## Background
Life-science laboratories open cell membranes with a short electric pulse, so that DNA or proteins can enter. Bacteria need high voltage for microseconds; mammalian cells need lower voltage for milliseconds. The laboratories want one benchtop square wave electroporator with a touchscreen that serves both. The cuvette holder, its two leads and the foot pedal are separate products.

## Goals
- Two ranges, reaching 3,000 V and 500 V into a 100 Ω sample.
- Into 40 Ω, the pulse droops by 10 % at most, over 400 µs in the high range and 10 ms in the low range.
- In a train of eight 100 µs high-range pulses into 40 Ω, the last starts at most 15 % below the first.
- A full charge is ready within 15 s. One full shot every 40 s can go on without end.
- The unit survives an arc across the sample at full voltage.
- The screen measures at least 9 inches and can be read sitting or standing.

## Constraints
- 500 units a year.
- At most 420 mm wide, 360 mm deep and 300 mm high, without leads, and at most 12 kg.
- One person carries it by hand. The grips bear four times its weight.
- 230 V mains through an IEC 60320 C14 inlet.
- Outputs take shrouded 4 mm safety plugs, 19 mm deep, with grips 35 mm long or more. The pedal has a 6.35 mm two-pole plug.
- Used at 5–40 °C. Wiped, unplugged, with a damp cloth or 70 % ethanol; no liquid may enter round the screen.
- IEC 61010-1 applies. A 12 mm finger reaches nothing live, and earth bond resistance is at most 0.1 Ω.
- Stored voltage falls below 60 V within 6 s of losing mains or of the housing being opened.

**Design reasoning**

## A pulse the mains cannot give

3,000 V into 100 Ω is 30 A, or 90 kW, so the energy has to be stored first and then switched. One way is a low-voltage store and a pulse transformer. For 3,000 V over 400 µs its core must take 1.2 V s. With 200 turns and 1.5 T that is 40 cm² of iron, about 11 kg on a 35 cm path, against 12 kg for the whole unit; more turns would save iron but slow the edges. I store at full voltage instead and switch directly with an IGBT. A second IGBT shorts the output after each pulse to give a sharp fall.

An arc puts the full charge across the switch, so each bank needs a series ballast. I charge to 3,380 V and use 9 Ω; with a 0.1 Ω shunt an arc draws 3,380 / 9.1 = 371 A, inside the IGBT's 400 A pulse rating. Into 100 Ω, 3,000 V needs 3,273 V on the bank, which fits. The price is that a 40 Ω sample gets only about 2,750 V.

The pulse train sets the high bank: 700 µs of conduction before the eighth pulse, at 15 % loss through 49.1 Ω, needs 88 µF. Nine 1,000 µF, 450 V capacitors in series give 111 µF and stand at 376 V each. Eight would be rated for 3,600 V in all, below the 3,610 V at which the overvoltage cut-out acts.

That bank cannot serve the low range, because in 10 ms into 40 Ω it would lose more than 80 %. The low range needs about 2,300 µF behind its 1.5 Ω. At a 555 V charge two 350 V capacitors must stand in series; one pair of 3,900 µF gives 1,950 µF, too little, so I use four, two by two, for 3,900 µF.

Both banks drain through one 500 Ω resistor, by a relay that springs shut when its power goes. The low bank is the slower: 500 Ω × 3,900 µF × ln(555 / 60) = 4.3 s. With 1,000 Ω it would take 8.7 s and miss the 6 s. A full high-bank shot is ½ × 111 µF × 3,380² = 634 J; the resistor is rated for 1,000 J. The low bank holds another 601 J at 555 V, so the control must keep the two from being full at once; that isn't shown yet. Bleeders and charge lamps on the bank board stand by in case the relay fails.

Capacitors that start at equal voltage but differ in size do not run empty together. In a set 1 % apart, a very long program or a full drain through the resistor would reverse the weakest of the nine by about 3 V, and reversal can make a capacitor gas and burst. The bank board therefore carries a diode across each of the nine and across each parallel pair of the low bank, to hold the reversal near 1 V. Should a set age to 10 % apart, the other eight still hold 301 V in all when the weakest is empty, and through 9.1 Ω that drives 33 A; in the low bank it is 17 A. The diodes bear a surge of 200 A and block 1,000 V.

## High voltage below, fingers above

I allow 17 mm of creepage at 3,400 V. The pulse board is 300 × 164 mm and the bank board 308 × 120 mm; one behind the other they cover the floor. Laid flat beside them, the 97 mm wide mains supply needs 308 + 17 + 97 = 422 mm before any wall, over the limit. On edge it would fit, but the control board would still want a screen from the high voltage, and the handles a frame. So supply and control board go on a steel deck 205 mm above the bench, carried by a bridge-shaped frame. The earthed deck also screens the signals, and the discharge resistor hangs beneath it, where the steel spreads its heat. At one shot in 40 s that is 16 W.

Between collector and emitter of each IGBT the pulse board has a 36 mm slot, since the holes are only 9.8 mm apart edge to edge. Capacitor pins end 12 mm above the steel floor, short of 17 mm, so a 0.5 mm polycarbonate barrier lies there. A clear polycarbonate guard roofs the pulse board and comes down beside it. Air enters at the sides through 3 mm holes, and a wire poked straight through one meets the guard or the earthed frame. An 80 mm fan draws the air out at the back.

## Setting the face for a seated and a standing user

I choose a 10.1 inch screen on a face that leans back 17°. A 45° desk-like face reads well from above, but seen from 20° above level its glass mirrors what lies 2 × 45 − 20 = 70° up, the ceiling lamps. At 17° it mirrors what lies 14° up.

The bezel sits in a rebate with silicone in the seam. Behind it a 3 mm foam gasket is squeezed to 2 mm by the screen. Two bent steel clamps press on the screen's back and reach outward to bear on the cover, so four screws hold bezel, gasket and screen together.

The outputs sit at the lower right, in two level wells 40 mm apart. A 35 mm plug grip stands 14 mm proud of the face, enough to hold. The contact begins 6 mm behind the socket's front, after an insulating nose.

## Lifting past the plastic

Four times 10 kg is about 392 N, so 200 N for each of two side pockets. Fixed to the cover, they would send that through plastic and its screws. The frame already stands close behind both sides, so each pocket reaches through the cover and is screwed to the frame with two M4 screws. At 0.6 N m each screw clamps with about 750 N; at a friction of 0.2 the pair holds 300 N. Bare ABS would relax under the screws, and a handle that slips 0.2 mm touches the cover. So a knurled steel sleeve is melted into each handle screw hole. It stands 0.1 mm proud of the plastic and carries the clamp force from washer to frame.

With the fingers halfway into the pocket, the load acts about 14 mm outside the frame's leg. If only the 77 mm strip behind the handle works, less two 5.4 mm holes, 2,800 N mm gives 113 MPa, below the roughly 140 MPa at which mild steel starts to yield. At the pocket's mouth the lever is 26 mm; that strip alone would then yield, and the leg's whole 150 mm must help, at 100 MPa.

## Making 500 a year

The cover is flame-retardant ABS, injection moulded with four slides and painted. A bent steel cover would put earthed metal round the outputs, and thermoforming would not give the bosses and ribs on its inner side. The wall is 4 mm with 0.5° of draft. The slide for the front pulls level, so the seats in the tilted face run level too. Bezel, handles and socket block are ABS mouldings from two-part tools. The two coloured rings round the outputs are turned, as they are too simple to need a mould.

Floor and rear panel are one bent piece of 1.5 mm steel, so no joint lies in the earth path between them. A skirt with rolled corners is welded round the front and sides, and both are powder coated, with the earth points and threads masked. The frame and clamps are galvanised and need no coat, which keeps the frame's earth points bare. The frame is laser cut and bent; the guard is routed and bent, as a laser would char polycarbonate; barrier, gasket, notice panel and capacitor collar are die cut.

I buy the screen, supply, fan, safety sockets, C14 inlet with fuse and rocker, jack, microswitch, capacitors and semiconductors. The capacitors come in sets matched to 1 %.

## Closing it up

Nuts, standoffs and studs are pressed into the floor, then the skirt is welded on and the whole coated. Barrier, feet and fan follow, then the bank board with its capacitors, the pulse board and the guard. Next come inlet, jack and cover switch, and then the loaded frame. The cover is fitted out separately, laid beside the base to plug in its looped leads, and lowered until its two front posts stand on the floor and two ribs rest in notches of the rear panel. One of these ribs presses the microswitch, so lifting the cover stops the charger and releases the relays. The handles, with their sleeves already melted in, go in last, through the cover.

## Check against the brief

**Pulses.** 3,000 V and 500 V into 100 Ω: met, needing 3,273 V and 508 V of charge. Droop into 40 Ω: met, 7 % and 6 %, or 8 % and 7 % with capacitors 10 % low. Eighth pulse: met, 12 % low without any recharge, 13 % with low capacitors. Charge in 15 s: about 9.5 s is my estimate, to be tested. A shot every 40 s at 40 °C: to be tested. The side vents open 1,480 mm², a third of the fan's bore, so the fan will not give its free flow. Arc: to be tested, with the cut-out that ends it. The current is 371 A and 347 A, but 397 A if the high bank stands at its 3,610 V limit, so the ballast must hardly fall below 9 Ω. One that is 5 % low would let 417 A through; before release it must go up to 9.5 Ω, which at 5 % low gives 396 A.

**Case.** Screen: met, 10.1 inches; its view from both postures is to be tried. Size: met, 372 × 324 × 269 mm over handles and screw heads. Mass: about 10 kg, to be weighed. Grips: not shown at the pocket's mouth, where the strip alone would see about 210 MPa. How much of the leg helps must be worked out, and the frame stiffened behind the handles if it is too little; then to be tested with a proof load there. Mains, output and pedal connections: met by the bought parts. Wiping and sealing: to be tested. Running at 5 °C: likewise.

**Safety.** Finger access: met, with 3 mm vents, 3.5 mm fan slots and shrouded outputs. Earth bond and the other tests of IEC 61010-1: to be tested. Discharge: to be tested; 4.3 s by calculation, or 4.8 s with capacitors 10 % high, which leaves 1.2 s for the supply to run down and the relay to drop.

Some weak spots remain. The unit has no input for a lid switch on the holder, so the holder must break both leads itself. If it doesn't, opening it can expose the user to the bank's 3,380 V, so the notice panel reads "Danger, 3,000 V. Use only cuvette holders whose lid breaks both leads", and the manual must say the same. A user can still ignore both, so this hazard stays open: the unit needs a lid-switch input that blocks the pulse, and the buyer must be asked to put the switch in the holder. Very long programs and full drains may still reverse the weakest capacitor by about 1 V, so a set is replaced as a set. The cover's corners are up to about 6 mm thick on the diagonal and may show sink, to be looked for before painting.

design.py (build123d, millimetres) builds the pieces and their assembly, and ends with product, the parts list, where each made piece names the folder of its shop programs. Its other words: bodies: what moves as one, the first standing still; joins: how the copies of a body hold; joints: a tree, each at 0 in the pose drawn; stops: copies that meet at the end of a range; followers: pushed along until they touch; springs: their two ends; cables: drawn only; order: each copy with the way it comes from, and how far; show: about six seconds of the product at work; yearly: how many are made in a year; spec: the ratings, loads, sizes and flows of such a product. Part 1 of 2:

FILE: design.py
"""Benchtop square wave electroporator with a 10 inch touchscreen."""
from functools import cache
from math import cos, radians, sin, tan

from build123d import *


# Cover
WIDE, DEEP, HIGH, WALL, CORNER, EDGE = 370, 320, 269, 4, 15, 2
INNER_R = WALL / 2  # where the walls meet inside
DRAFT = 0.5  # the upright walls lean in
LEAN = tan(radians(DRAFT))
RIM_Z, LEDGE_Z, CREASE_Y, CREASE_Z, TILT = 20, 70, 12, 90, 17
TOWER_X, SHELF_Z, SHOULDER_Z, SETBACK = 100, 148, 235, 16
STEP_X, STEP_H = -85, 15  # the rim steps up round the front left corner
NOTCH_Y, NOTCH_L, NOTCH_H, NOTCH_RUN = 102, 90, 33, 13  # over the side vents
PORTAL_W, PORTAL_Z = 300, 205  # bares the rear panel
RIM_WALL, RIM_H = 3, 40  # the wall is thinner where it goes over the skirt, to clear it by 1.6
BOSS_D, BOSSES = 10, [(-130, 16), (130, 16)]  # the front stands on two posts
REST_Z, REST_L, REST_NOTCH, RESTS = 215, 12, 8, (-130, 130)  # two ribs rest in notches of the rear panel
FACE = Plane((0, CREASE_Y, CREASE_Z), x_dir=(1, 0, 0), z_dir=(0, -cos(radians(TILT)), sin(radians(TILT))))

# Screen
SCREEN = FACE.shift_origin(FACE.from_local_coords((-42, 91)))
BEZEL_W, BEZEL_H, BEZEL_R, BEZEL_T, SEAM, LEDGE, PLAY = 252, 158, 16, 2.5, 0.8, 3.5, 0.4
VIEW_W, VIEW_H, BEVEL = 223, 125.5, 2
LCD_W, LCD_H, LCD_T, LCD_BOX = 235, 143, 6, (150, 90, 12)
GASKET_T, GASKET_FITTED = 3, 2
LCD_BACK = BEZEL_T + GASKET_FITTED + LCD_T
PEG_X, PEG_Y, PEG_D, RIB_T = 122, 45, 7, 1.5  # bosses behind the bezel
PEGS = [(i * PEG_X, j * PEG_Y) for i in (-1, 1) for j in (-1, 1)]
CLAMP_T, CLAMP_L, CLAMP_IN, CLAMP_OUT = 1, 120, 12, 10

# Notice panel and output sockets
NOTICE = FACE.shift_origin(FACE.from_local_coords((142, 111))).offset(-SETBACK)
NOTICE_W, NOTICE_H, NOTICE_R, NOTICE_T, SUNK = 79, 86, 13, 0.5, 0.8
OUTPUT = FACE.shift_origin(FACE.from_local_coords((137, 30.5)))
BLOCK_W, BLOCK_H, BLOCK_T, BLOCK_TAPER = 70, 31, 2.2, TILT + 1
WELL_X, WELL_D, WELL_DEEP, WELL_WALL, WELL_FLOOR, WELL_TAPER = 20, 21.4, 23.5, 1.8, 2, 4
WELLS = Plane(OUTPUT.origin, x_dir=(1, 0, 0), z_dir=(0, -1, 0))  # they take plugs with a grip 35 long or more
RING_D, RING_BORE, RING_T, RING_EDGE, RING_SEAT = 24.5, 21, 2, 0.5, 0.5
RINGS = [(s * WELL_X, (SUNK + RING_SEAT) * tan(radians(TILT))) for s in (-1, 1)]
SOCKET_HEAD, SOCKET_NECK, SOCKET_NOSE, PLUG_DEEP = 2.5, 24, 6, 19  # the nose keeps a finger from the metal
SOCKET_FLAT = 5.2  # from the axis; it keeps the socket from turning

# Pocket handles
GRIP_X, GRIP_Y, GRIP_Z = 183, 215, 184
GRIP_W, GRIP_H, GRIP_T, POCKET_W, POCKET_H, POCKET_DEEP, GRIP_WALL = 96, 42, 3, 78, 25, 23, 2.5
GRIP_HOLES = [(-20, 0), (20, 0)]
SLEEVE_D, SLEEVE_L = 9, GRIP_WALL + 0.1  # steel, in each screw hole; it carries the clamp force past the plastic
GRIP_ROOT = GRIP_WALL / 2  # radius behind the flange, and the chamfer of the cover's hole that clears it
GRIPS = [Plane((s * GRIP_X, GRIP_Y, GRIP_Z), x_dir=(0, s, 0), z_dir=(s, 0, 0)) for s in (1, -1)]

# Steel base
SHEET, BEND_R, INSET, FOOT_H, FOOT_D = 1.5, 1.5, 5, 9, 24
BREAK = 0.25  # of the cut edges that a hand meets
FLOOR_Z = FOOT_H + SHEET
SKIRT_X, SKIRT_Z = WIDE / 2 - INSET, 58
SKIRT_R = 8 * SHEET  # inside the front corners, the least that the rolls give
POST_FLATS, POST_H = 8, 50
BOSS_Z = FLOOR_Z + POST_H
VENT_D, VENT_PITCH, VENT_RISE, VENT_Z, VENT_COLS, VENT_ROWS = 3, 5, 4.5, 22.5, 18, 7
FEET = [(x, y) for x in (-167, 167) for y in (18, 296)]
REAR = Plane((0, DEEP - WALL + (RIM_Z - FOOT_H) * LEAN, FOOT_H), x_dir=(-1, 0, 0), z_dir=(0, 1, LEAN))
REAR_H, INLET, FAN, JACK, EARTH = 209, (110, 150), (8, 150), (-120, 150), (65, 170)
REAR_SCREWS = [(x, y) for x in (-165, 165) for y in (70, 190)]
INLET_CUT, INLET_T, INLET_HOLES = (27.5, 47.5), 3, [(-20, 0), (20, 0)]
SWITCH_L, SWITCH_H, SWITCH_T, SWITCH_HOLES = 27.8, 15.9, 10.3, [(-11.1, 5.15), (11.1, -5.15)]
LEVER_PIN, LEVER_L, LEVER_FREE, PLUNGER_X = (-11.5, 8.2), 26, 6.89, 6.3
LEVER_REST, LEVER_TILT = (12.5, 9.5), 1  # where the right rib holds the cover switch's lever down, and the swing left to it
AT_SWITCH = REAR * Pos(-RESTS[1], REST_Z - FOOT_H, -SHEET) * Rot(Y=180) * Pos(-LEVER_REST[0], -LEVER_REST[1])
FAN_S, FAN_T, FAN_BORE, FAN_PITCH, FAN_FLANGE = 80, 25, 76.4, 71.5, 4
FAN_HOLES = [(FAN[0] + i * FAN_PITCH / 2, FAN[1] + j * FAN_PITCH / 2) for i in (-1, 1) for j in (-1, 1)]
FRAME_X, FRAME_Y, FRAME_L, FRAME_FOOT, DECK_Z = GRIP_X - POCKET_DEEP, 200, 150, 17, 205
FRAME_SCREWS = [(i * (FRAME_X + 10), FRAME_Y + j * 60) for i in (-1, 1) for j in (-1, 1)]
DECK_STUD, CLIP_D, CLIP_T, CLIP_SCREW = (-35, 262), 10, 1.2, 13
CLIPS = [Pos(-48, 132, DECK_Z), Pos(10, 132, DECK_Z), Pos(125, 120, DECK_Z) * Rot(Z=90)]  # for 12 V, signals and output leads
M3_FREE, M4_FREE, M3_CLINCH, M4_CLINCH, M4_STANDOFF, M3_STUD, M4_STUD = 3.4, 4.5, 4.2, 5.4, 7.1, 3, 4
M4_LOOSE, WASHER_T = 6, 1  # where a moulding meets the bent steel, under a large washer; tightened to 0.6 N m
LOCK_T, LUG_T, NUT_H = 0.8, 0.75, 3.2  # toothed washer, lug and nut of an earth point

# Rocker of the mains inlet; depths are from its pivot
ROCKER_Y, ROCKER_Z, ROCKER_TILT, ROCKER_HEEL, ROCKER_WELL = 14, 2, 9, (8.2, -3), (19.2, 13)
PIVOT_D, PIVOT_L, STEM_D, STEM_BORE, STEM_L, TIP_D = 1.2, 15, 5, 3.2, 14, 3
RIDGE_DEEP, RIDGE_W, RIDGE_SLOPE = 16, 10, 15
COIL_D, COIL_WIRE, COIL_FREE, COIL_FITTED, COIL_RATE = 2.8, 0.4, 10.5, 8, 1.5
HEEL_DEEP = ROCKER_HEEL[0] * sin(radians(ROCKER_TILT)) - ROCKER_HEEL[1] * cos(radians(ROCKER_TILT))
TIP_DEEP = (RIDGE_DEEP * cos(radians(RIDGE_SLOPE)) - TIP_D / 2) / cos(radians(RIDGE_SLOPE + ROCKER_TILT))  # centre of the plunger's tip at rest

# Supply and boards, each in its own coordinates
SUPPLY, SUPPLY_L, SUPPLY_W, SUPPLY_STEP, SUPPLY_PITCH = Pos(-105, 195, DECK_Z) * Rot(Z=90), 159, 97, 17, 9.5
SUPPLY_EDGE, SUPPLY_HOLES = SUPPLY_L / 2 - SUPPLY_STEP, [(x, y) for x in (-58.5, 58.5) for y in (-38.5, 38.5)]
SUPPLY_ENDS = {name: (SUPPLY_EDGE + SUPPLY_STEP / 2, -40.75 + SUPPLY_PITCH * k, 18.3) for k, name in enumerate("L N PE -1 -2 +1 +2".split())}
HV_T, HV_STANDOFF, CONTROL_T, CONTROL_STANDOFF, WIRE_HOLE = 2, 16, 1.6, 10, 2.15
PULSE, PULSE_SIZE = Pos(-150, 24, FOOT_H + HV_STANDOFF), (300, 164)
PULSE_POSTS, PULSE_SCREW, PULSE_BOND = [(8, 8), (292, 8), (8, 156), (128, 156), (292, 156)], (104, 8), (212, 8)  # the last screw earths the board
PULSE_HOLES = [*PULSE_POSTS, PULSE_SCREW, PULSE_BOND]
PULSE_TABS = {"high": (60, 155), "low": (82, 67), "minus": (268, 20), "red": (264, 120), "black": (288, 120),
              "dump": (33, 122), "high 2": (98, 155)}  # the last two take the discharge resistor's leads
PULSE_ENDS = {**PULSE_TABS, "link": (72, 8), "control": (118, 8), "power": (131, 8)}
IGBTS, IGBT_PINS = [(199.4, 127, 0), (220, 70.6, -90)], (-7.6, 3.8, 7.6)  # main and crowbar; collector, emitter, gate
SLOT_X, SLOT_L, SLOT_W = -1.9, 36, 2  # between collector and emitter, for 17 of creepage
GUARD_T, GUARD_X, GUARD_GAP, GUARD_NOTCH, LEAD_HOLE = 1.5, 154, 2, ((50, 225), 18), 12  # a hole passes a lead's receptacle
BANK, BANK_SIZE = Pos(0, 251, FOOT_H + HV_STANDOFF), (308, 120)
BANK_HOLES = [(x, y) for x in (-147, 39, 147) for y in (-52, 52)]
BANK_ENDS = {"high": (-139, -20), "low": (26, -43), "minus": (146, 0)}
HIGH_CAN, HIGH_LANE, HIGH_ROW = (35, 80, 10), 51, 39  # diameter, height and pitch of the pins; nine in series, in a serpentine
HIGH_CANS = [(-112 + HIGH_LANE * i, HIGH_ROW * j * (-1) ** i) for i in range(3) for j in (-1, 0, 1)]
LOW_CAN, LOW_CANS = (50, 105, 22.5), [(x, y) for x in (66, 120) for y in (-31, 31)]  # two by two; those with the same x are in parallel
DIODE_X, DIODE_PITCH = 21, 15  # beside its capacitor; pitch of the leads
COLLAR_Z, COLLAR_T, BEAD, BARRIER_T = 45, 2, 0.2, 0.5
DUMP, DUMP_BODY = Pos(40, FRAME_Y, DECK_Z - SHEET) * Rot(X=180), (128, 40, 20)  # the discharge resistor hangs under the deck, before the fan
DUMP_L, DUMP_EAR, DUMP_HOLES = 165, 2, [(-75, 0), (75, 0)]
CONTROL, CONTROL_SIZE = Pos(-40, FRAME_Y - 40, DECK_Z - SHEET + CONTROL_STANDOFF), (110, 80)
CONTROL_HOLES = [(x, y) for x in (5, 105) for y in (5, 75)]
CONTROL_ENDS = {"supply": (18, 8), "link": (52, 8), "screen": (86, 7), "fan": (50, 73), "pedal": (70, 73), "cover": (90, 73)}

UP, DOWN = (Align.CENTER, Align.CENTER, Align.MIN), (Align.CENTER, Align.CENTER, Align.MAX)
X, Y, Z, FLIP = Vector(1, 0, 0), Vector(0, 1, 0), Vector(0, 0, 1), Rot(X=180)


def spots(frame, points, z=0, turn=Rot()):
    """A place for each point of a plane or a board."""
    return [frame * Pos(x, y, z) * turn for x, y in points]


def plan(places):
    return [(place.position.X, place.position.Y) for place in places]


HV_STANDOFFS = plan(spots(PULSE, PULSE_HOLES) + spots(BANK, BANK_HOLES))
IGBT_PLACES = [Pos(x, y) * Rot(Z=turn) for x, y, turn in IGBTS]
DIODE_PLACES = [Pos(x + DIODE_X, y) for x, y in HIGH_CANS] + [Pos(x, 0) * Rot(Z=90) for x, y in LOW_CANS if y > 0]  # one for each parallel pair


def side_x(z):
    return WIDE / 2 - (z - RIM_Z) * LEAN


@cache
def cover_form(wall=0):
    """The cover as a solid; with a wall, the room inside it."""
    with BuildPart() as shoulder:
        with BuildSketch(Plane.XZ) as outline:
            Polygon((0, CREASE_Z), (side_x(CREASE_Z), CREASE_Z), (side_x(SHOULDER_Z), SHOULDER_Z), (0, SHOULDER_Z), align=None)
            fillet(outline.vertices().group_by(Axis.Y)[-1].sort_by(Axis.X)[-1], CORNER)
            offset(amount=-wall)
        extrude(amount=-DEEP - WALL)
        split(bisect_by=FACE.offset(-SETBACK - wall), keep=Keep.BOTTOM)
        fillet(shoulder.faces().filter_by(FACE).edges().filter_by_position(Axis.Z, SHELF_Z, HIGH), INNER_R if wall else EDGE / 2)
    with BuildPart() as form:
        with BuildSketch(Plane.XZ) as outline:
            Polygon((-side_x(0), 0), (side_x(0), 0), (side_x(SHELF_Z), SHELF_Z), (TOWER_X, SHELF_Z),
                    (TOWER_X - (HIGH - SHELF_Z) * LEAN, HIGH), (-side_x(HIGH), HIGH), align=None)
            fillet(outline.vertices().filter_by_position(Axis.Y, RIM_Z, HIGH), CORNER)
            offset(amount=-wall)
        extrude(amount=-DEEP - WALL)
        with BuildSketch(Plane.YZ):  # upright front, ledge and tilted face
            top = FACE.from_local_coords((0, HIGH))
            Polygon((-RIM_Z * LEAN, 0), (2 * DEEP, 0), (2 * DEEP, top.Z), (top.Y, top.Z), (CREASE_Y, CREASE_Z), ((LEDGE_Z - RIM_Z) * LEAN, LEDGE_Z), align=None)
            offset(amount=-wall, kind=Kind.INTERSECTION)
        extrude(amount=WIDE, both=True, mode=Mode.INTERSECT)
        if not wall:
            fillet(form.faces().filter_by(FACE).edges().filter_by_position(Axis.Z, CREASE_Z + 1, HIGH), EDGE)
        split(bisect_by=Plane.XY.offset(RIM_Z))
        for side in (-1, 1):  # round front corners, which run out across the ledge
            with BuildSketch(Plane.XY.offset(RIM_Z)):
                with Locations((side * WIDE / 2, 0)):
                    Rectangle(2 * CORNER, 2 * CORNER)
                with Locations((side * (WIDE / 2 - CORNER), CORNER)):
                    Circle(CORNER - wall, mode=Mode.SUBTRACT)
            extrude(amount=SHELF_Z, dir=(-side * LEAN, LEAN, 1), mode=Mode.SUBTRACT)
        if wall:  # inside, the face's round runs on down across the ledge
            ledge = form.edges().filter_by(GeomType.BSPLINE).filter_by_position(Axis.Z, LEDGE_Z, CREASE_Z)
            fillet(form.faces().filter_by(FACE).edges().filter_by_position(Axis.Z, CREASE_Z + 1, HIGH) + ledge, INNER_R)
        add(shoulder.part)
        split(bisect_by=REAR.offset(WALL - wall), keep=Keep.BOTTOM)
        fillet(form.faces().filter_by(REAR).edges().filter_by_position(Axis.Z, RIM_Z + 1, HIGH), INNER_R if wall else EDGE)
    return form.part


def notice_outline(more=0):
    with BuildSketch() as outline:
        Rectangle(NOTICE_W + 2 * more, NOTICE_H + 2 * more)
        fillet(outline.vertices().filter_by(lambda v: v.X * v.Y > 0), NOTICE_R + more)
        fillet(outline.vertices().filter_by(lambda v: v.X * v.Y < 0), 0.6 + more)
    return outline.sketch


@cache
def face_openings():
    """Seats for the bezel, the socket block and the notice panel; a level slide forms them."""
    slant = 1 / cos(radians(TILT))
    with BuildPart() as openings:
        with BuildSketch(SCREEN):
            RectangleRounded(BEZEL_W + 2 * SEAM, BEZEL_H + 2 * SEAM, BEZEL_R + SEAM)
        extrude(amount=BEZEL_T * slant, dir=Y)
        with BuildSketch(SCREEN.offset(-BEZEL_T)):
            RectangleRounded(BEZEL_W - 2 * LEDGE, BEZEL_H - 2 * LEDGE, BEZEL_R - LEDGE)
            with Locations(PEGS):
                Circle(PEG_D / 2 + 0.9)
        extrude(amount=(WALL - BEZEL_T) * slant, dir=Y)
        with BuildSketch(OUTPUT):
            SlotOverall(BLOCK_W, BLOCK_H)
        extrude(amount=-WALL, taper=BLOCK_TAPER)
        with BuildSketch(NOTICE):
            add(notice_outline(PLAY))
        extrude(amount=SUNK * slant, dir=Y)
    return openings.part


@cache
def grip_opening():
    """A flat seat for a handle's flange and the hole for its pocket."""
    with BuildPart() as opening:
        with BuildSketch():
            RectangleRounded(GRIP_W + PLAY, GRIP_H + PLAY, 4.2)
        extrude(amount=GRIP_T)
        with BuildSketch():
            RectangleRounded(POCKET_W + 2 * GRIP_WALL + PLAY, POCKET_H + 2 * GRIP_WALL + PLAY, 4.7)
        extrude(amount=-2 * WALL, taper=1)
        chamfer(opening.faces().filter_by(Plane.XY).sort_by(Axis.Z)[1].inner_wires()[0].edges(), GRIP_ROOT)
    return opening.part


def rim_cuts():
    """Where the rim rises: over the side vents, and round the front left corner."""
    with BuildPart() as cuts:
        with BuildSketch(Plane.YZ):
            with Locations((NOTCH_Y, RIM_Z)):
                Polygon((-NOTCH_L / 2, 0), (NOTCH_L / 2, 0), (NOTCH_L / 2 - NOTCH_RUN, NOTCH_H), (NOTCH_RUN - NOTCH_L / 2, NOTCH_H), align=None)
        extrude(amount=WIDE, both=True)
        with BuildSketch(Plane.XZ.offset(-NOTCH_Y)):
            Polygon((-WIDE, RIM_Z), (STEP_X, RIM_Z), (STEP_X - STEP_H, RIM_Z + STEP_H), (-WIDE, RIM_Z + STEP_H), align=None)
        extrude(amount=DEEP)
    return cuts.part


@cache
def rear_openings():  # the portal and four screw holes; one slide forms them
    with BuildPart() as openings:
        with BuildSketch(REAR.offset(-0.5)) as portal:
            Trapezoid(PORTAL_W, PORTAL_Z - FOOT_H, 88, align=(Align.CENTER, Align.MIN))
            fillet(portal.vertices().group_by(Axis.Y)[-1], 8)
            with Locations(REAR_SCREWS):
                Circle(M4_LOOSE / 2)
        extrude(amount=WALL + 1, taper=-2)
        split(bisect_by=Plane.XY.offset(RIM_Z))
    return openings.part


def rim_relief():
    """Room for the skirt behind the rim; it runs out in a lead-in."""
    with BuildPart() as relief:
        with BuildSketch(Plane.XY.offset(RIM_Z)):
            with Locations((0, RIM_WALL)):
                RectangleRounded(WIDE - 2 * RIM_WALL, DEEP + CORNER, CORNER - RIM_WALL, align=(Align.CENTER, Align.MIN))
        extrude(amount=RIM_H, taper=DRAFT)
        extrude(relief.faces().sort_by(Axis.Z)[-1], amount=WALL, taper=20)
        split(bisect_by=REAR, keep=Keep.BOTTOM)
        fillet(relief.faces().filter_by(REAR).edges().filter_by(Axis.X, reverse=True), INNER_R)
    return relief.part


@cache
def make_cover():
    with BuildPart() as room:
        add([cover_form(WALL), rim_relief()])
        with BuildSketch(Plane.XY.offset(BOSS_Z)):  # bosses under the ledge, each tied to the wall by a rib
            with Locations(BOSSES):
                Circle(BOSS_D / 2)
                Rectangle(2, CREASE_Y + 1, align=(Align.CENTER, Align.MAX))
                Circle(2.4, mode=Mode.SUBTRACT)
        extrude(amount=POST_H, taper=-DRAFT, mode=Mode.SUBTRACT)
        with BuildSketch(Plane.XY.offset(REST_Z)):  # ribs that carry the back
            with Locations([(x, DEEP - WALL) for x in RESTS]):
                Rectangle(2, 2 * REST_L)
        extrude(amount=HIGH - REST_Z, taper=-DRAFT, mode=Mode.SUBTRACT)
    with BuildPart() as cover:
        add(cover_form())
        add(room.part, mode=Mode.SUBTRACT)
        with Locations(spots(Pos(Z=BOSS_Z), BOSSES, turn=FLIP)):
            Hole(2.5, 9)
        add(rim_cuts(), mode=Mode.SUBTRACT)
        add([face_openings(), *[grip * grip_opening() for grip in GRIPS]], mode=Mode.SUBTRACT)
        add(rear_openings(), mode=Mode.SUBTRACT)
    return cover.part


def make_bezel():
    with BuildPart() as bezel:
        with BuildSketch():
            RectangleRounded(BEZEL_W, BEZEL_H, BEZEL_R)
            Rectangle(VIEW_W, VIEW_H, mode=Mode.SUBTRACT)
        extrude(amount=-BEZEL_T)
        chamfer(bezel.faces().sort_by(Axis.Z)[-1].inner_wires()[0].edges(), BEVEL)
        fillet(bezel.faces().sort_by(Axis.Z)[-1].outer_wire().edges(), 0.5)
        with Locations(spots(Pos(Z=-BEZEL_T), PEGS)):
            Cone(PEG_D / 2, PEG_D / 2 + 0.15, LCD_BACK - BEZEL_T, align=DOWN)
            Cone(1.8, 1.6, LCD_BACK - BEZEL_T, align=DOWN, mode=Mode.SUBTRACT)
        with Locations(spots(Pos(Z=-LCD_BACK), PEGS, turn=FLIP)):
            Hole(2, 5)  # seats of the M3 inserts
        with BuildSketch(Plane.XY.offset(-BEZEL_T)):  # ribs that locate the screen
            with GridLocations(0, LCD_H + RIB_T + 2 * PLAY, 1, 2):
                Rectangle(LCD_BOX[0], RIB_T)
            with GridLocations(LCD_W + RIB_T + 2 * PLAY, 0, 2, 1):
                Rectangle(RIB_T, PEG_Y)
        extrude(amount=-3 * RIB_T, taper=1)
    return bezel.part


def make_gasket():  # drawn free; the screen squeezes it by a third
    with BuildPart() as gasket:
        with BuildSketch():
            RectangleRounded(LCD_W, LCD_H, 2)
            RectangleRounded(VIEW_W + 1, VIEW_H + 1, 0.5, mode=Mode.SUBTRACT)
        extrude(amount=GASKET_T)
    return gasket.part


def make_screen_clamp():  # lies on the screen's back, its lip on the cover
    lip = LCD_BACK - WALL
    with BuildPart() as clamp:
        with BuildSketch(Plane.XZ) as section:
            Polygon((-CLAMP_IN, -CLAMP_T), (CLAMP_OUT, -CLAMP_T), (CLAMP_OUT, lip), (CLAMP_OUT - CLAMP_T, lip), (CLAMP_OUT - CLAMP_T, 0), (-CLAMP_IN, 0), align=None)
            fillet(section.vertices().sort_by_distance((CLAMP_OUT, -CLAMP_T))[0], 2 * CLAMP_T)
            fillet(section.vertices().sort_by_distance((CLAMP_OUT - CLAMP_T, 0))[0], CLAMP_T)
        extrude(amount=CLAMP_L / 2, both=True)
        with GridLocations(0, 2 * PEG_Y, 1, 2):
            Hole(M3_FREE / 2)
    return clamp.part


def make_notice_panel():
    with BuildPart() as panel:
        extrude(notice_outline(), amount=NOTICE_T)
    return panel.part


@cache
def well_bores():
    with BuildPart() as bores:
        with BuildSketch(Plane.XY.offset(WALL)):
            with GridLocations(2 * WELL_X, 0, 2, 1):
                Circle(WELL_D / 2)
        extrude(amount=-WALL - WELL_DEEP, taper=WELL_TAPER)
        with BuildSketch(Plane(Rot(X=-TILT)).offset(-SUNK - RING_SEAT)):  # seats that centre the rings
            with Locations(RINGS):
                Circle((RING_D + PLAY) / 2)
        extrude(amount=WALL, dir=Z)
    return bores.part


def make_socket_block():  # a tapered plug in the tilted face, with two level wells
    front = Plane(Rot(X=-TILT))
    with BuildPart() as block:
        with BuildSketch(front):
            SlotOverall(BLOCK_W, BLOCK_H)
        extrude(amount=-SUNK - BLOCK_T, taper=BLOCK_TAPER)
        with BuildSketch(Plane.XY.offset(WALL)):
            with GridLocations(2 * WELL_X, 0, 2, 1):
                Circle(WELL_D / 2 + WELL_WALL)
        extrude(amount=-WALL - WELL_DEEP - WELL_FLOOR, taper=WELL_TAPER)
        split(bisect_by=front.offset(-SUNK), keep=Keep.BOTTOM)
        add(well_bores(), mode=Mode.SUBTRACT)
        with BuildSketch(Plane.XY.offset(-WELL_DEEP)):
            with GridLocations(2 * WELL_X, 0, 2, 1):
                Circle(12.2 / 2)
            split(bisect_by=Plane.XZ.offset(SOCKET_FLAT + 0.1), keep=Keep.BOTTOM)
        extrude(amount=-WELL_FLOOR, mode=Mode.SUBTRACT)
    return block.part


def make_ring():
    with BuildPart() as ring:
        Cylinder(RING_D / 2, RING_T, align=UP)
        Hole(RING_BORE / 2)
        chamfer(ring.edges().group_by(Axis.Z)[-1], RING_EDGE)
    return ring.part


@cache
def handle_pocket():
    with BuildPart() as pocket:
        with BuildSketch(Plane.XY.offset(GRIP_T)):
            RectangleRounded(POCKET_W, POCKET_H, 2.2)
        extrude(amount=GRIP_WALL - GRIP_T - POCKET_DEEP, taper=1.5)
        fillet(pocket.edges().group_by(Axis.Z)[0], 1)
    return pocket.part


def make_handle():
    with BuildPart() as handle:
        with BuildSketch():
            RectangleRounded(GRIP_W, GRIP_H, 4)
        extrude(amount=GRIP_T)
        with BuildSketch():
            RectangleRounded(POCKET_W + 2 * GRIP_WALL, POCKET_H + 2 * GRIP_WALL, 4.7)
        extrude(amount=-POCKET_DEEP, taper=1.5)
        fillet(handle.faces().filter_by(Plane.XY).sort_by(Axis.Z)[1].inner_wires()[0].edges(), GRIP_ROOT)
        add(handle_pocket(), mode=Mode.SUBTRACT)
        fillet(handle.edges().group_by(Axis.Z)[-1], 1.2)
        fillet(handle.edges().group_by(Axis.Z)[0], 2.5)
        with Locations(GRIP_HOLES):
            Hole(SLEEVE_D / 2)
    return handle.part


def make_skirt(brushed=True):
    with BuildPart() as skirt:
        with BuildSketch(Plane.XY.offset(FOOT_H)) as outline:
            with Locations((0, INSET)):
                Rectangle(2 * SKIRT_X, DEEP, align=(Align.CENTER, Align.MIN))
            fillet(outline.vertices().group_by(Axis.Y)[0], SKIRT_R + SHEET)
            offset(amount=-SHEET, mode=Mode.SUBTRACT)
        extrude(amount=SKIRT_Z - FOOT_H)
        split(bisect_by=Plane.XZ.offset(INSET - DEEP))
        with BuildSketch(Plane.YZ):
            for row in range(VENT_ROWS):
                with Locations((NOTCH_Y, VENT_Z + row * VENT_RISE)), GridLocations(VENT_PITCH, 0, VENT_COLS - row, 1):
                    Circle(VENT_D / 2)
        extrude(amount=WIDE, both=True, mode=Mode.SUBTRACT)
        if brushed:
            levels = skirt.edges().group_by(Axis.Z)
            vents = skirt.edges().filter_by(GeomType.CIRCLE).group_by(Axis.X)
            chamfer(levels[0] + levels[-1] + skirt.edges().group_by(Axis.Y)[-1] + vents[0] + vents[-1], BREAK)
    return skirt.part


def make_floor(brushed=True):  # floor and rear panel in one
    front, half = INSET + SHEET + 0.1, SKIRT_X - SHEET - 0.1
    heel, top, inner = REAR.origin, REAR.from_local_coords((0, REAR_H)), REAR.from_local_coords((0, REAR_H, -SHEET))
    knee = (inner.Y + (inner.Z - FLOOR_Z) * LEAN, FLOOR_Z)
    with BuildPart() as floor:
        with BuildSketch(Plane.YZ) as section:
            Polygon((front, FOOT_H), (heel.Y, heel.Z), (top.Y, top.Z), (inner.Y, inner.Z), knee, (front, FLOOR_Z), align=None)
            fillet(section.vertices().sort_by_distance((heel.Y, heel.Z))[0], BEND_R + SHEET)
            fillet(section.vertices().sort_by_distance(knee)[0], BEND_R)
        extrude(amount=half, both=True)
        tips = floor.edges().filter_by(lambda e: abs(e.length - SHEET) < 0.01)
        fillet(tips, SKIRT_R)
        for points, d in ((FEET, M4_CLINCH), (HV_STANDOFFS, M4_STANDOFF), (FRAME_SCREWS, M4_FREE), (BOSSES, M4_LOOSE)):
            with Locations(spots(Pos(Z=FLOOR_Z), points)):
                Hole(d / 2, SHEET)
        with BuildSketch(REAR):
            for points, d in ((REAR_SCREWS, M4_CLINCH), (FAN_HOLES, M4_FREE), ([JACK], 9.7), ([EARTH], M4_STUD)):
                with Locations(points):
                    Circle(d / 2)
            with Locations(INLET):
                RectangleRounded(*INLET_CUT, 2)
                with Locations(INLET_HOLES):
                    Circle(M3_FREE / 2)
            with Locations([(x, REST_Z - FOOT_H) for x in RESTS]):
                RectangleRounded(REST_NOTCH, REST_NOTCH, 1, align=(Align.CENTER, Align.MIN))
            with Locations([(s * half, SKIRT_Z - FOOT_H) for s in (-1, 1)]):  # steps in above the skirt, clear of the cover's round corners
                RectangleRounded(2 * INNER_R, REAR_H, 1, align=(Align.CENTER, Align.MIN))
            for y in range(-30, 31, 6):  # finger guard
                with Locations((FAN[0], FAN[1] + y)):
                    SlotOverall(round((FAN_BORE**2 - 4 * y**2) ** 0.5), 3.5)
        extrude(amount=-SHEET, mode=Mode.SUBTRACT)
        with Locations(SWITCH_STUDS):
            Cylinder(M3_STUD / 2, SHEET, align=UP, mode=Mode.SUBTRACT)
        if brushed:  # outline and openings; the round holes stay sharp, for what is clinched in them
            flats = floor.faces().sort_by(SortBy.AREA)[-4:]
            chamfer(flats.edges().filter_by(lambda e: not e.is_closed and e.length < 2 * half - 1), BREAK)
    return floor.part


def make_frame():  # carries the handles, and screens the deck from the high voltage
    leg, toe, under = FRAME_X - SHEET, FRAME_X + FRAME_FOOT, DECK_Z - SHEET
    bends = {(FRAME_X, DECK_Z): BEND_R + SHEET, (leg, under): BEND_R, (leg, FLOOR_Z): BEND_R + SHEET, (FRAME_X, FLOOR_Z + SHEET): BEND_R}
    with BuildPart() as frame:
        with BuildSketch(Plane.XZ.offset(-FRAME_Y)) as section:
            Polygon((0, under), (leg, under), (leg, FLOOR_Z), (toe, FLOOR_Z), (toe, FLOOR_Z + SHEET), (FRAME_X, FLOOR_Z + SHEET), (FRAME_X, DECK_Z), (0, DECK_Z), align=None)
            for corner, radius in bends.items():
                fillet(section.vertices().sort_by_distance(corner)[0], radius)
            mirror(about=Plane.YZ)
        extrude(amount=FRAME_L / 2, both=True)
        fillet(frame.edges().filter_by(Axis.Z).filter_by(lambda e: e.length < 2 * SHEET), 3)
        for places, d in ((FRAME_NUTS + HANDLE_NUTS + CLIP_NUTS, M4_CLINCH), (spots(SUPPLY, SUPPLY_HOLES), M3_FREE),
                          (CONTROL_STANDOFFS, M3_CLINCH), (STUDS[1:] + DUMP_STUDS, M4_STUD)):
            with Locations(places):
                Cylinder(d / 2, 2 * SHEET, mode=Mode.SUBTRACT)
    return frame.part


def make_barrier():  # insulates the floor under the high-voltage boards
    front, back = PULSE.position.Y, BANK.position.Y + BANK_SIZE[1] / 2
    with BuildPart() as barrier:
        with BuildSketch():
            with Locations((0, (front + back) / 2)):
                RectangleRounded(BANK_SIZE[0], back - front, 3)
            with Locations(HV_STANDOFFS):
                Circle(4, mode=Mode.SUBTRACT)
        extrude(amount=BARRIER_T)
    return barrier.part


def make_guard():  # roofs the pulse board, and stands between it and the side vents
    top, (ends, deep) = PULSE.position.Z + HV_T + POST_H + GUARD_T, GUARD_NOTCH
    with BuildPart() as guard:
        with BuildSketch(Plane.XZ.offset(-PULSE.position.Y)) as section:
            Rectangle(2 * GUARD_X, 2 * top)
            fillet(section.vertices(), 3 * GUARD_T)
            offset(amount=-GUARD_T, mode=Mode.SUBTRACT)
        extrude(amount=-PULSE_SIZE[1])
        split(bisect_by=Plane.XY.offset(FLOOR_Z + GUARD_GAP))
        with BuildSketch(Plane(PULSE * Pos(Z=HV_T + POST_H))):
            for points, d in ((PULSE_POSTS, M4_FREE), (list(PULSE_TABS.values()), LEAD_HOLE)):
                with Locations(points):
                    Circle(d / 2)
            with Locations((ends[0], 0)):  # over the low-voltage connectors
                RectangleRounded(ends[1] - ends[0], 2 * deep, 3, align=(Align.MIN, Align.CENTER))
        extrude(amount=GUARD_T, mode=Mode.SUBTRACT)
    return guard.part


def make_collar():  # ties the capacitors together and covers their board; leads and screws pass through it
    with BuildPart() as collar:
        with BuildSketch():
            RectangleRounded(BANK_SIZE[0] + 2, BANK_SIZE[1], 5)
            for points, d in ((HIGH_CANS, HIGH_CAN[0] + 2 * BEAD), (LOW_CANS, LOW_CAN[0] + 2 * BEAD), (BANK_HOLES, 10), (list(BANK_ENDS.values()), LEAD_HOLE)):
                with Locations(points):
                    Circle(d / 2, mode=Mode.SUBTRACT)
        extrude(amount=COLLAR_T)
    return collar.part


def board(size, thick, holes, align=Align.MIN):
    with BuildPart() as blank:
        with BuildSketch():
            RectangleRounded(*size, 3, align=align)
            for points, d in holes:
                with Locations(points):
                    Circle(d / 2, mode=Mode.SUBTRACT)
        extrude(amount=thick)
    return blank.part


def make_pulse_board():  # charger, cut-outs, IGBTs, ballast, shunt and relays
    leads = plan(place * Pos(pin, 0) for place in IGBT_PLACES for pin in IGBT_PINS)
    with BuildPart() as pulse:
        add(board(PULSE_SIZE, HV_T, [(PULSE_HOLES, 4.3), (leads, 1.6)]))
        with BuildSketch():
            with Locations([place * Pos(SLOT_X, 0) for place in IGBT_PLACES]):
                SlotOverall(SLOT_L, SLOT_W, rotation=90)
        extrude(amount=HV_T, mode=Mode.SUBTRACT)
    return pulse.part


def make_bank_board():  # 111 uF at 4050 V and 3900 uF at 700 V, with bleeders and charge lamps
    pins = [(x, y + s * can[2] / 2) for can, points in ((HIGH_CAN, HIGH_CANS), (LOW_CAN, LOW_CANS)) for x, y in points for s in (-1, 1)]
    leads = plan(place * Pos(0, s * DIODE_PITCH / 2) for place in DIODE_PLACES for s in (-1, 1))
    return board(BANK_SIZE, HV_T, [(BANK_HOLES, 4.3), (pins, 2), (leads, 1.5), (list(BANK_ENDS.values()), WIRE_HOLE)], Align.CENTER)


def make_control_board():
    return board(CONTROL_SIZE, CONTROL_T, [(CONTROL_HOLES, 3.2)])


# Bought units


def make_touchscreen():
    with BuildPart() as screen:
        Box(LCD_W, LCD_H, LCD_T, align=UP)
        Box(*LCD_BOX, align=DOWN)
    return screen.part


def make_socket():  # 4 mm safety socket for high voltage, M12 x 1 neck
    with BuildPart() as socket:
        Cylinder(6, SOCKET_NECK, align=DOWN)
        split(bisect_by=Plane.XZ.offset(SOCKET_FLAT), keep=Keep.BOTTOM)
        Cylinder(14.5 / 2, SOCKET_HEAD, align=UP)
        Hole(2.1)
        chamfer(socket.edges().group_by(Axis.Z)[-1], 0.5)
        with Locations((0, 0, SOCKET_HEAD - SOCKET_NOSE)):
            Cylinder(2.5, SOCKET_NECK, align=DOWN, mode=Mode.SUBTRACT)
        with BuildSketch(Plane.XY.offset(SOCKET_HEAD)):  # gap for the plug's shroud
            Circle(4.3)
            Circle(3.2, mode=Mode.SUBTRACT)
        extrude(amount=-PLUG_DEEP, mode=Mode.SUBTRACT)
    return socket.part


def make_socket_contact():  # takes a 4 mm plug, 19 deep, behind the socket's insulating nose
    with BuildPart() as contact:
        with Locations((0, 0, SOCKET_HEAD - SOCKET_NOSE)):
            Cylinder(2.5, 20.5, align=DOWN)
            Box(4.8, 0.8, 28.5, align=DOWN)
            Hole(2.03, PLUG_DEEP)
    return contact.part


def make_foot():
    with BuildPart() as foot:
        Cone(FOOT_D / 2 - 1, FOOT_D / 2, FOOT_H, align=UP)
        fillet(foot.edges().group_by(Axis.Z)[0], 1)
        with Locations(FLIP):
            CounterBoreHole(2.15, 4.75, FOOT_H - 3.5)
    return foot.part


def make_inlet():  # IEC 60320 C14, with fuse drawer and switch
    with BuildPart() as inlet:
        with BuildSketch():
            RectangleRounded(31, 51.5, 2)
            with Locations(INLET_HOLES):
                Circle(5)
            make_hull()
        extrude(amount=INLET_T)
        with Locations(spots(Pos(Z=INLET_T), INLET_HOLES)):
            CounterSinkHole(M3_FREE / 2, 6.72 / 2, counter_sink_angle=90)
        with BuildSketch():
            RectangleRounded(INLET_CUT[0] - 0.4, INLET_CUT[1] - 0.4, 2.3)
        extrude(amount=-24)
        with BuildSketch(Plane((0, -13.5, 3))):
            Polygon((-12.3, -8.3), (12.3, -8.3), (12.3, 3.3), (7.3, 8.3), (-7.3, 8.3), (-12.3, 3.3), align=None)
        extrude(amount=-16.5, mode=Mode.SUBTRACT)
        for pin, long in zip(INLET_TABS, (12.5, 12.5, 15.5)):  # the earth pin makes first and breaks last
            with Locations((*pin, -14)):
                Box(2, 4, long, align=UP)
        with Locations(spots(Pos(Z=-24), INLET_TABS)):
            Box(0.8, 4.8, 8, align=DOWN)
        with BuildSketch(Plane.XZ.offset(-ROCKER_Y)):  # the rocker's well: a ledge stops each heel, and the plunger snaps over the ridge
            with Locations((0, ROCKER_Z)):
                Polygon((0, -RIDGE_DEEP), (RIDGE_W / 2, -RIDGE_DEEP - RIDGE_W / 2 * tan(radians(RIDGE_SLOPE))), (RIDGE_W / 2, -HEEL_DEEP),
                        (ROCKER_WELL[0] / 2, -HEEL_DEEP), (ROCKER_WELL[0] / 2, INLET_T), (0, INLET_T), align=None)
            mirror(about=Plane.YZ)
        extrude(amount=ROCKER_WELL[1] / 2, both=True, mode=Mode.SUBTRACT)
        with Locations((0, ROCKER_Y, ROCKER_Z)):
            Cylinder(PIVOT_D / 2 + 0.05, PIVOT_L + PLAY, rotation=(90, 0, 0), mode=Mode.SUBTRACT)
        with BuildSketch(Plane((0, 0.3, 3))):  # fuse drawer
            Rectangle(24, 8)
            Rectangle(23, 7, mode=Mode.SUBTRACT)
        extrude(amount=-1.5, mode=Mode.SUBTRACT)
    return inlet.part


def make_rocker():
    with BuildPart() as rocker:
        with BuildSketch(Plane.XZ):
            Polygon((0, ROCKER_HEEL[1]), ROCKER_HEEL, (8.8, 3.2), (0, 1.8), align=None)
            mirror(about=Plane.YZ)
        extrude(amount=6.3, both=True)
        Cylinder(PIVOT_D / 2, PIVOT_L, rotation=(90, 0, 0))
        Cylinder(STEM_D / 2, STEM_L, align=DOWN)  # guides spring and plunger
        Cylinder(STEM_BORE / 2, STEM_L, align=DOWN, mode=Mode.SUBTRACT)
    return rocker.part


def make_rocker_plunger():  # greased
    with BuildPart() as plunger:
        Sphere(TIP_D / 2, rotation=(90, 0, 90))
        Cylinder(TIP_D / 2, TIP_DEEP - COIL_FITTED, align=UP)
    return plunger.part


def make_fan():
    with BuildPart() as fan:
        with BuildSketch(Plane.XY, Plane.XY.offset(FAN_T - FAN_FLANGE)):
            RectangleRounded(FAN_S, FAN_S, 3.5)
        extrude(amount=FAN_FLANGE)
        Cylinder(FAN_S / 2 - 0.2, FAN_T, align=UP)
        Hole(FAN_BORE / 2)
        Cylinder(17.5, 3, align=UP)
        with PolarLocations(0, 2):
            Box(FAN_BORE + 1, 4, 3, align=UP)
        with GridLocations(FAN_PITCH, FAN_PITCH, 2, 2):
            Hole(2.15)
    return fan.part


def make_fan_rotor():
    with BuildPart() as rotor:
        with Locations((0, 0, 14)):
            Cylinder(17.5, 21)
            with PolarLocations(25, 7):
                Box(22, 20, 1.2, rotation=(45, 0, 0))
    return rotor.part


def make_jack():  # 6.35 mm jack for the pedal
    with BuildPart() as jack:
        Box(16, 19, 25, align=DOWN)
        Cylinder(9.5 / 2, 8, align=UP)
        with Locations((0, 0, 8)):
            Hole(6.45 / 2, 31)
        with Locations((0, 6, -25), (0, -6, -25)):
            Box(2, 0.5, 6, align=DOWN)
    return jack.part


def make_switch():  # V3 microswitch, open while the cover is off
    with BuildPart() as switch:
        with BuildSketch():
            RectangleRounded(SWITCH_L, SWITCH_H, 1)
            with Locations(SWITCH_HOLES):
                Circle(3.1 / 2, mode=Mode.SUBTRACT)
        extrude(amount=SWITCH_T)
        with Locations((0, 0, SWITCH_T)):
            Box(14, 8, 0.5, mode=Mode.SUBTRACT)
        with Locations((0, 0, SWITCH_T / 2)):
            with Locations([(LEVER_PIN[0], SWITCH_H / 2 + 0.2, s * (SWITCH_T / 2 - 1.2)) for s in (-1, 1)]):
                Box(3, 2, 2.4)
            with Locations(LEVER_PIN):
                Cylinder(0.8, SWITCH_T - 2, mode=Mode.SUBTRACT)
            with Locations(Pos(PLUNGER_X, SWITCH_H / 2) * Rot(X=90)):
                Cylinder(2, 12, mode=Mode.SUBTRACT)
            with Locations(Pos(-9, -SWITCH_H / 2 - 3.5) * Rot(Z=-90), *spots(Pos(X=SWITCH_L / 2 + 3.5), [(0, 4.5), (0, -1.5)])):  # common, break, make
                Box(9, 0.5, 4.8)
                with Locations(Pos(X=1.5) * Rot(X=90)):
                    Cylinder(0.8, 1, mode=Mode.SUBTRACT)
    return switch.part


def make_switch_lever():  # drawn free, with its plunger
    with BuildPart() as lever:
        with Locations(Pos(*LEVER_PIN, SWITCH_T / 2) * Rot(Z=LEVER_FREE)):
            Cylinder(0.7, SWITCH_T - 2.2)
            with Locations((LEVER_L / 2, 0.65)):
                Box(LEVER_L, 0.5, 4.4)
        with Locations(Pos(PLUNGER_X, 10.85, SWITCH_T / 2) * Rot(X=90)):
            Cylinder(1.5, 4, align=UP)
    return lever.part


def make_supply():  # screws may enter it by 2
    with BuildPart() as supply:
        Box(SUPPLY_L, SUPPLY_W, 4, align=UP)
        with Locations((-SUPPLY_STEP / 2, 0)):
            Box(SUPPLY_L - SUPPLY_STEP, SUPPLY_W, 30, align=UP)
        with Locations((SUPPLY_EDGE + 7.5, SUPPLY_ENDS["-1"][1])):
            Box(15, 68, 17, align=UP)
            with GridLocations(0, SUPPLY_PITCH, 1, len(SUPPLY_ENDS) + 1):
                Box(15, 1.5, 25, align=UP)
        with Locations(list(SUPPLY_ENDS.values())):
            Cylinder(3.3, 2.6)
        with Locations((-SUPPLY_STEP / 2, 0, 30)), GridLocations(8, 8, 16, 10):
            Hole(2.5, 1)
        with Locations(spots(Pos(), SUPPLY_HOLES)):
            Cylinder(1.5, 3, align=UP, mode=Mode.SUBTRACT)
    return supply.part


def make_terminal_cover():  # of the supply
    with BuildPart() as cover:
        with BuildSketch(Plane.XZ.offset(-SUPPLY_ENDS["-1"][1])):
            with Locations((SUPPLY_EDGE, 0)):
                Polygon((0.3, 29.5), (0.3, 28.3), (15.8, 28.3), (15.8, 22.5), (17, 22.5), (17, 29.5), align=None)
        extrude(amount=34, both=True)
    return cover.part


def make_clip():  # P-clip
    with BuildPart() as clip:
        with BuildSketch(Plane.XZ):
            Rectangle(CLIP_SCREW + 5, 2 * CLIP_T, align=Align.MIN)
            with Locations((0, CLIP_D / 2 + CLIP_T)):
                Circle(CLIP_D / 2 + CLIP_T)
                Circle(CLIP_D / 2, mode=Mode.SUBTRACT)
        extrude(amount=5, both=True)
        with Locations((CLIP_SCREW, 0)):
            Hole(2.2)
    return clip.part


def make_capacitor(d, high, pitch):
    with BuildPart() as capacitor:
        Cylinder(d / 2, high, align=UP)
        fillet(capacitor.edges().group_by(Axis.Z)[-1], 2)
        with GridLocations(0, pitch, 1, 2):
            Cylinder(0.75, 4.5, align=DOWN)
    return capacitor.part


def make_resistor():  # drains the banks after each shot; the frame spreads its heat and earths its housing
    with BuildPart() as resistor:
        Box(*DUMP_BODY, align=UP)
        Box(DUMP_L, DUMP_BODY[1], DUMP_EAR, align=UP)
        with Locations(DUMP_HOLES):
            Hole(2.5)
    return resistor.part


def make_igbt():  # it loses under 3 W on average, and stands free
    with BuildPart() as igbt:
        with Locations((0, 0, 5)):
            Box(20, 5, 26, align=UP)
        with Locations([(x, 0, 5) for x in IGBT_PINS]):
            Box(1.2, 0.6, 9, align=DOWN)
    return igbt.part


def make_diode():  # keeps a capacitor from reversing by more than about 1 V
    with BuildPart() as diode:
        with Locations((0, 0, 4)):
            Cylinder(5.3 / 2, 9.5, rotation=(90, 0, 0))
            Cylinder(0.6, DIODE_PITCH, rotation=(90, 0, 0))
        with Locations([(0, s * DIODE_PITCH / 2, 4.7) for s in (-1, 1)]):
            Cylinder(0.65, 9.2, align=DOWN)
    return diode.part


def make_lug():  # crimped ring terminal
    with BuildPart() as lug:
        Cylinder(4, LUG_T, align=UP)
        Box(7, 2.8, LUG_T, align=(Align.MIN, Align.CENTER, Align.MIN))
        Hole(2.15)
        with Locations(Pos(6.5, 0, 1.65) * Rot(Y=90)):
            Cylinder(2.15, 10.5, align=UP)
    return lug.part


# Standard parts


def make_screw(d, length):  # ISO 7045
    head, high = {3: (5.6, 2.4), 4: (8, 3.1)}[d]
    with BuildPart() as screw:
        Cylinder(head / 2, high, align=UP)
        fillet(screw.edges().group_by(Axis.Z)[-1], high / 2)
        Cylinder(d / 2, length, align=DOWN)
    return screw.part


def make_cap_screw():  # ISO 4762 M3 x 6
    with BuildPart() as screw:
        Cylinder(5.5 / 2, 3, align=UP)
        Cylinder(1.5, 6, align=DOWN)
    return screw.part


def make_sunk_screw():  # ISO 10642 M3 x 12
    with BuildPart() as screw:
        Cone(1.5, 6.72 / 2, 1.86, align=DOWN)
        Cylinder(1.5, 12, align=DOWN)
    return screw.part


def make_sleeve(d, bore, high, align=UP):  # washer, insert, standoff, stud or coil spring
    with BuildPart() as sleeve:
        Cylinder(d / 2, high, align=align)
        if bore:
            Hole(bore / 2)
    return sleeve.part


def make_nut(flats, bore, high):
    with BuildPart() as nut:
        with BuildSketch():
            RegularPolygon(flats / 2, 6, major_radius=False)
            Circle(bore / 2, mode=Mode.SUBTRACT)
        extrude(amount=high)
    return nut.part


def make_clinch_nut():
    with BuildPart() as nut:
        Cylinder(7.9 / 2, 2, align=UP)
        Cylinder(M4_CLINCH / 2, 0.9, align=DOWN)
        Hole(2)
    return nut.part


def make_post():
    with BuildPart() as post:
        add(make_nut(POST_FLATS, 4, POST_H))
        Cylinder(2, POST_H - 8, align=UP)
        Cylinder(2, 8, align=DOWN)
    return post.part


INLET_TABS = [(-7, -15.5), (7, -15.5), (0, -11.5), (-4, 10.5), (4, 10.5), (-4, 17.5), (4, 17.5)]  # L, N, earth, switch in, switch out
FRAME_NUTS = spots(Pos(Z=FLOOR_Z + SHEET), FRAME_SCREWS)
HANDLE_NUTS = [place for grip in GRIPS for place in spots(grip, GRIP_HOLES, -POCKET_DEEP - SHEET, FLIP)]
CONTROL_STANDOFFS = spots(CONTROL, CONTROL_HOLES, -CONTROL_STANDOFF)

SOCKETS = spots(WELLS, [(-WELL_X, 0), (WELL_X, 0)], -WELL_DEEP)
AT_INLET, AT_FAN, AT_JACK, AT_EARTH = spots(REAR, [INLET]) + spots(REAR, [FAN, JACK], -SHEET) + spots(REAR, [EARTH], turn=FLIP)
AT_ROCKER = AT_INLET * Pos(0, ROCKER_Y, ROCKER_Z) * Rot(Y=-ROCKER_TILT)
AT_LEVER = AT_SWITCH * Pos(*LEVER_PIN, SWITCH_T / 2)
SWITCH_STUDS = spots(AT_SWITCH, SWITCH_HOLES, -SHEET)
STUDS = [AT_EARTH, Pos(*DECK_STUD, DECK_Z - SHEET)]  # earth the case and the frame, with a toothed washer for each lug
SEATS = [stud * Pos(Z=SHEET + k * (LOCK_T + LUG_T + NUT_H)) * Rot(Z=turn) for stud, turns in zip(STUDS, ((90, -90), (70, 130))) for k, turn in enumerate(turns)]
LUGS = [seat * Pos(Z=LOCK_T) for seat in SEATS]
AT_BOND = PULSE * Pos(*PULSE_BOND, HV_T)
DUMP_STUDS, DUMP_SEATS = spots(DUMP, DUMP_HOLES, -SHEET), spots(DUMP, DUMP_HOLES, DUMP_EAR)
CLIP_NUTS = [clip * Pos(CLIP_SCREW, 0, -SHEET) * FLIP for clip in CLIPS]

if __name__ == "__main__":
    m3x6, m4x8, m4x10 = make_screw(3, 6), make_screw(4, 8), make_screw(4, 10)
    clinch, m4_nut, ring, socket = make_clinch_nut(), make_nut(7, 4, NUT_H), make_ring(), make_socket()
    handle, clamp, washer = make_handle(), make_screen_clamp(), make_sleeve(12, 4.3, WASHER_T)
    post, m3_nut = make_post(), make_nut(5.5, 3, 4)
    assembly = Compound(children=[
        make_floor(),  # Floor-1
        make_skirt(),  # Skirt-1
        make_frame(),  # Frame-1
        make_cover(),  # Cover-1
        SCREEN * make_bezel(),  # Bezel-1
        SCREEN * Pos(Z=-BEZEL_T - GASKET_T) * make_gasket(),  # Gasket-1
        SCREEN * Pos(Z=-LCD_BACK) * make_touchscreen(),  # Touchscreen-1
        *[SCREEN * Rot(Z=turn) * Pos(PEG_X, 0, -LCD_BACK) * clamp for turn in (0, 180)],  # Screen clamp
        *[place * make_sleeve(4, 3, 5, DOWN) for place in spots(SCREEN, PEGS, -LCD_BACK, FLIP)],  # Bezel insert
        *[place * make_cap_screw() for place in spots(SCREEN, PEGS, -LCD_BACK - CLAMP_T, FLIP)],  # Bezel screw
        NOTICE * Pos(Z=-SUNK) * make_notice_panel(),  # Notice panel-1
        WELLS * make_socket_block(),  # Socket block-1
        OUTPUT * Pos(*RINGS[0], -SUNK - RING_SEAT) * ring,  # Red ring-1
        OUTPUT * Pos(*RINGS[1], -SUNK - RING_SEAT) * ring,  # Black ring-1
        SOCKETS[0] * socket,  # Red socket-1
        SOCKETS[1] * socket,  # Black socket-1
        *[place * make_socket_contact() for place in SOCKETS],  # Socket contact
        *[place * Pos(Z=-WELL_FLOOR - 3) * make_nut(14, 12, 3) for place in SOCKETS],  # Socket nut
        *[grip * handle for grip in GRIPS],  # Handle
        *[place * clinch for place in HANDLE_NUTS],  # Handle nut
        *[place * make_sleeve(SLEEVE_D, M4_LOOSE, SLEEVE_L) for grip in GRIPS for place in spots(grip, GRIP_HOLES, -POCKET_DEEP)],  # Handle sleeve
        *[place * washer for grip in GRIPS for place in spots(grip, GRIP_HOLES, SLEEVE_L - POCKET_DEEP)],  # Handle washer
        *[place * m4x8 for grip in GRIPS for place in spots(grip, GRIP_HOLES, SLEEVE_L - POCKET_DEEP + WASHER_T)],  # Handle screw
        *[place * make_foot() for place in spots(Pos(), FEET)],  # Foot
        *[place * clinch for place in spots(Pos(), FEET, FLOOR_Z)],  # Foot nut
        *[place * m4x8 for place in spots(Pos(), FEET, FOOT_H - 3.5, FLIP)],  # Foot screw
        *[place * clinch for place in FRAME_NUTS],  # Frame nut
        *[place * make_screw(4, 6) for place in spots(Pos(), FRAME_SCREWS, FOOT_H, FLIP)],  # Frame screw
        *[place * make_sleeve(5, 4, 8, DOWN) for place in spots(Pos(), BOSSES, BOSS_Z, FLIP)],  # Cover insert
        *[place * post for place in spots(Pos(), BOSSES, BOSS_Z, FLIP)],  # Cover post
        *[place * washer for place in spots(Pos(), BOSSES, FOOT_H, FLIP)],  # Front washer
        *[place * m4x8 for place in spots(Pos(), BOSSES, FOOT_H - WASHER_T, FLIP)],  # Front screw
        *[place * clinch for place in spots(REAR, REAR_SCREWS, -SHEET, FLIP)],  # Rear nut
        *[place * washer for place in spots(REAR, REAR_SCREWS, WALL)],  # Rear washer
        *[place * m4x10 for place in spots(REAR, REAR_SCREWS, WALL + WASHER_T)],  # Rear screw
        AT_INLET * make_inlet(),  # Mains inlet-1
        AT_ROCKER * make_rocker(),  # Rocker-1
        AT_ROCKER * Pos(Z=-COIL_FITTED) * make_sleeve(COIL_D, COIL_D - 2 * COIL_WIRE, COIL_FITTED),  # Rocker spring-1
        AT_ROCKER * Pos(Z=-TIP_DEEP) * make_rocker_plunger(),  # Rocker plunger-1
        *[place * make_sunk_screw() for place in spots(AT_INLET, INLET_HOLES, INLET_T)],  # Inlet screw
        *[place * m3_nut for place in spots(AT_INLET, INLET_HOLES, -SHEET, FLIP)],  # Inlet nut
        AT_SWITCH * make_switch(),  # Cover switch-1
        AT_LEVER * Rot(Z=LEVER_TILT - LEVER_FREE) * AT_LEVER.inverse() * AT_SWITCH * make_switch_lever(),  # Switch lever-1
        *[place * make_sleeve(M3_STUD, 0, 18) for place in SWITCH_STUDS],  # Switch stud
        *[place * m3_nut for place in spots(AT_SWITCH, SWITCH_HOLES, SWITCH_T)],  # Switch nut
        *[place * make_sleeve(M4_STUD, 0, 15) for place in STUDS],  # Earth stud
        *[place * make_sleeve(8, 4.3, LOCK_T) for place in [*SEATS, AT_BOND, *DUMP_SEATS]],  # Earth washer
        *[place * make_lug() for place in LUGS],  # Earth lug
        *[place * Pos(Z=LUG_T) * m4_nut for place in LUGS],  # Earth nut
        AT_FAN * FLIP * make_fan(),  # Fan-1
        AT_FAN * FLIP * make_fan_rotor(),  # Fan rotor-1
        *[place * make_screw(4, 12) for place in spots(REAR, FAN_HOLES)],  # Fan screw
        *[place * make_nut(7, 4, 5) for place in spots(REAR, FAN_HOLES, -SHEET - FAN_FLANGE, FLIP)],  # Fan nut
        AT_JACK * make_jack(),  # Pedal jack-1
        AT_JACK * Pos(Z=SHEET) * make_nut(12.7, 9.5, 2),  # Jack nut-1
        SUPPLY * make_supply(),  # Power supply-1
        SUPPLY * make_terminal_cover(),  # Terminal cover-1
        *[place * make_sleeve(7, 3.2, 0.5) for place in spots(SUPPLY, SUPPLY_HOLES, -SHEET, FLIP)],  # Supply washer
        *[place * make_screw(3, 4) for place in spots(SUPPLY, SUPPLY_HOLES, -SHEET - 0.5, FLIP)],  # Supply screw
        DUMP * make_resistor(),  # Discharge resistor-1
        *[place * make_sleeve(M4_STUD, 0, 15) for place in DUMP_STUDS],  # Resistor stud
        *[place * Pos(Z=LOCK_T) * m4_nut for place in DUMP_SEATS],  # Resistor nut
        CONTROL * make_control_board(),  # Control board-1
        *[place * make_sleeve(M3_CLINCH, 3, CONTROL_STANDOFF) for place in CONTROL_STANDOFFS],  # Deck standoff
        *[place * m3x6 for place in spots(CONTROL, CONTROL_HOLES, CONTROL_T)],  # Control screw
        *[clip * make_clip() for clip in CLIPS],  # Cable clip
        *[place * clinch for place in CLIP_NUTS],  # Clip nut
        *[clip * Pos(CLIP_SCREW, 0, 2 * CLIP_T) * washer for clip in CLIPS],  # Clip washer
        *[clip * Pos(CLIP_SCREW, 0, 2 * CLIP_T + WASHER_T) * m4x8 for clip in CLIPS],  # Clip screw
        Pos(Z=FLOOR_Z) * make_barrier(),  # Barrier-1
